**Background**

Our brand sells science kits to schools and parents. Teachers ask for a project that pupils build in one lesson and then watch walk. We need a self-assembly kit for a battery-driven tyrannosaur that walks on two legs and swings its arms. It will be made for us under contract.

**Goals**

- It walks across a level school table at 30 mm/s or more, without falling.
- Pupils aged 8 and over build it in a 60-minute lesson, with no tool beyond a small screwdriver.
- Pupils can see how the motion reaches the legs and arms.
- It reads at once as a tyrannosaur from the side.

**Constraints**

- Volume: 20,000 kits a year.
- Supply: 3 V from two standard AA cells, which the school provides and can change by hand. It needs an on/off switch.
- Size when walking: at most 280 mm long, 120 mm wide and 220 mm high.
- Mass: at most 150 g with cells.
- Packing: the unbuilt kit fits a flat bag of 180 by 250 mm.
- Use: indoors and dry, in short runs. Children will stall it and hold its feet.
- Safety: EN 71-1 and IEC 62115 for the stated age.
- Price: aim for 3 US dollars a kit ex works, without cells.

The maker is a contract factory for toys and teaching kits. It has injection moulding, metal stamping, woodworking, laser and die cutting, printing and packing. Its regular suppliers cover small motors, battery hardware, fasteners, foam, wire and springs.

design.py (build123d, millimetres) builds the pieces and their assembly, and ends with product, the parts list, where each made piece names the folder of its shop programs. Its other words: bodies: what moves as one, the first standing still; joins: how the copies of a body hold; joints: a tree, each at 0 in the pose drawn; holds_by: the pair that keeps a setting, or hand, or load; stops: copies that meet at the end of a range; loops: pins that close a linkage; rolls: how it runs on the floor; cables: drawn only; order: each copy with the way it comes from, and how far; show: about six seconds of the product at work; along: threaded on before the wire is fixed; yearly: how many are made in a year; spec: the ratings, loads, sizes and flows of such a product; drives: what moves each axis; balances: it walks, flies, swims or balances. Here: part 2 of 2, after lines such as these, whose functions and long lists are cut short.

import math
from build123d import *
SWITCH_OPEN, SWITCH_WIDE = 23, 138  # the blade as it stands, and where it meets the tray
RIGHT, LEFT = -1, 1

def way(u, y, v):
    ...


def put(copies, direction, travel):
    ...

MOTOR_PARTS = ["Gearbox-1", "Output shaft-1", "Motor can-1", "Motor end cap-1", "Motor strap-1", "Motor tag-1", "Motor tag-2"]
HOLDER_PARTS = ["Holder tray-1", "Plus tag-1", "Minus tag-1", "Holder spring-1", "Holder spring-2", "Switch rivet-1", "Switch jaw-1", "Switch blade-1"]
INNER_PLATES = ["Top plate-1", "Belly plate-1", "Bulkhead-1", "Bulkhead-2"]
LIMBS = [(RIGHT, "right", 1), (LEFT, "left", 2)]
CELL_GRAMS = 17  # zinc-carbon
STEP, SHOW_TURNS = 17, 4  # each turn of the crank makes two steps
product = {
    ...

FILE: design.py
    "order": [
        {"put": ["Side plate-2"]},
        {"group": "shoulder pin", "steps": [{"put": ["Pin strip-1"]}, put(["Pin strip-2"], [0, LEFT, 0], 55)]},
        put(["@shoulder pin"], [0, RIGHT, 0], 25),  # down to its collar
        put(INNER_PLATES, [0, RIGHT, 0], 40),
        put(MOTOR_PARTS, [0, RIGHT, 0], 40),  # with both wires on its tags and led out through the window
        put(["Side plate-1"], [0, RIGHT, 0], 25),
        *[put([f"Leg rib-{2 * k - 1}", f"Leg rib-{2 * k}"], [0, side, 0], 15) for side, _, k in LIMBS],
        *[put([f"{piece}-{k}"], [0, side, 0], 20) for side, _, k in LIMBS for piece in ("Shoulder spacer", "Leg")],
        # Cap and discs are pressed tight on the key first. The whole eccentric then goes through the leg on to the shaft
        # until the cap meets the shaft's end, which leaves the inner disc clear of the side plate.
        *[{"group": f"{name} eccentric", "steps": [{"put": [f"Hip key-{k}"]}, *[put([copy], [0, -side, 0], 15) for copy in (f"Hip cap-{k}", f"Eccentric disc-{2 * k}", f"Eccentric disc-{2 * k - 1}")]]} for side, name, k in LIMBS],
        *[put([f"@{name} eccentric"], [0, side, 0], 20) for side, name, _ in LIMBS],
        *[put([f"{piece}-{k}"], [0, side, 0], 20) for side, _, k in LIMBS for piece in ("Arm", "Arm screw", "Shoulder cap")],
        *[put([f"Foot bar-{2 * k - 1}", f"Foot bar-{2 * k}"], [0, side, 0], 40) for side, _, k in LIMBS],
        put(["Head-1"], way(1, 0, 0), 20),
        put(["Tail-1"], way(-1, 0, 0), 20),
        put(["Pad-1"], way(0, 0, 1), 15),
        put(HOLDER_PARTS, way(0, 0, 1), 25),  # then the wires are twisted through its tags, with the switch open
        put(["Cell-1"], way(0, 0, 1), 25),
        put(["Cell-2"], way(0, 0, 1), 25),
    ],
    "show": [{"move": {"switch": -SWITCH_OPEN}, "seconds": 0.8}, {"move": {"crank": 360 * SHOW_TURNS, "roll": 2 * STEP * SHOW_TURNS}, "seconds": 4, "steady": True}, {"move": {"switch": 0}, "seconds": 0.8}],
    "spec": {"grams": 100 + 2 * CELL_GRAMS, "volts": 3},
}
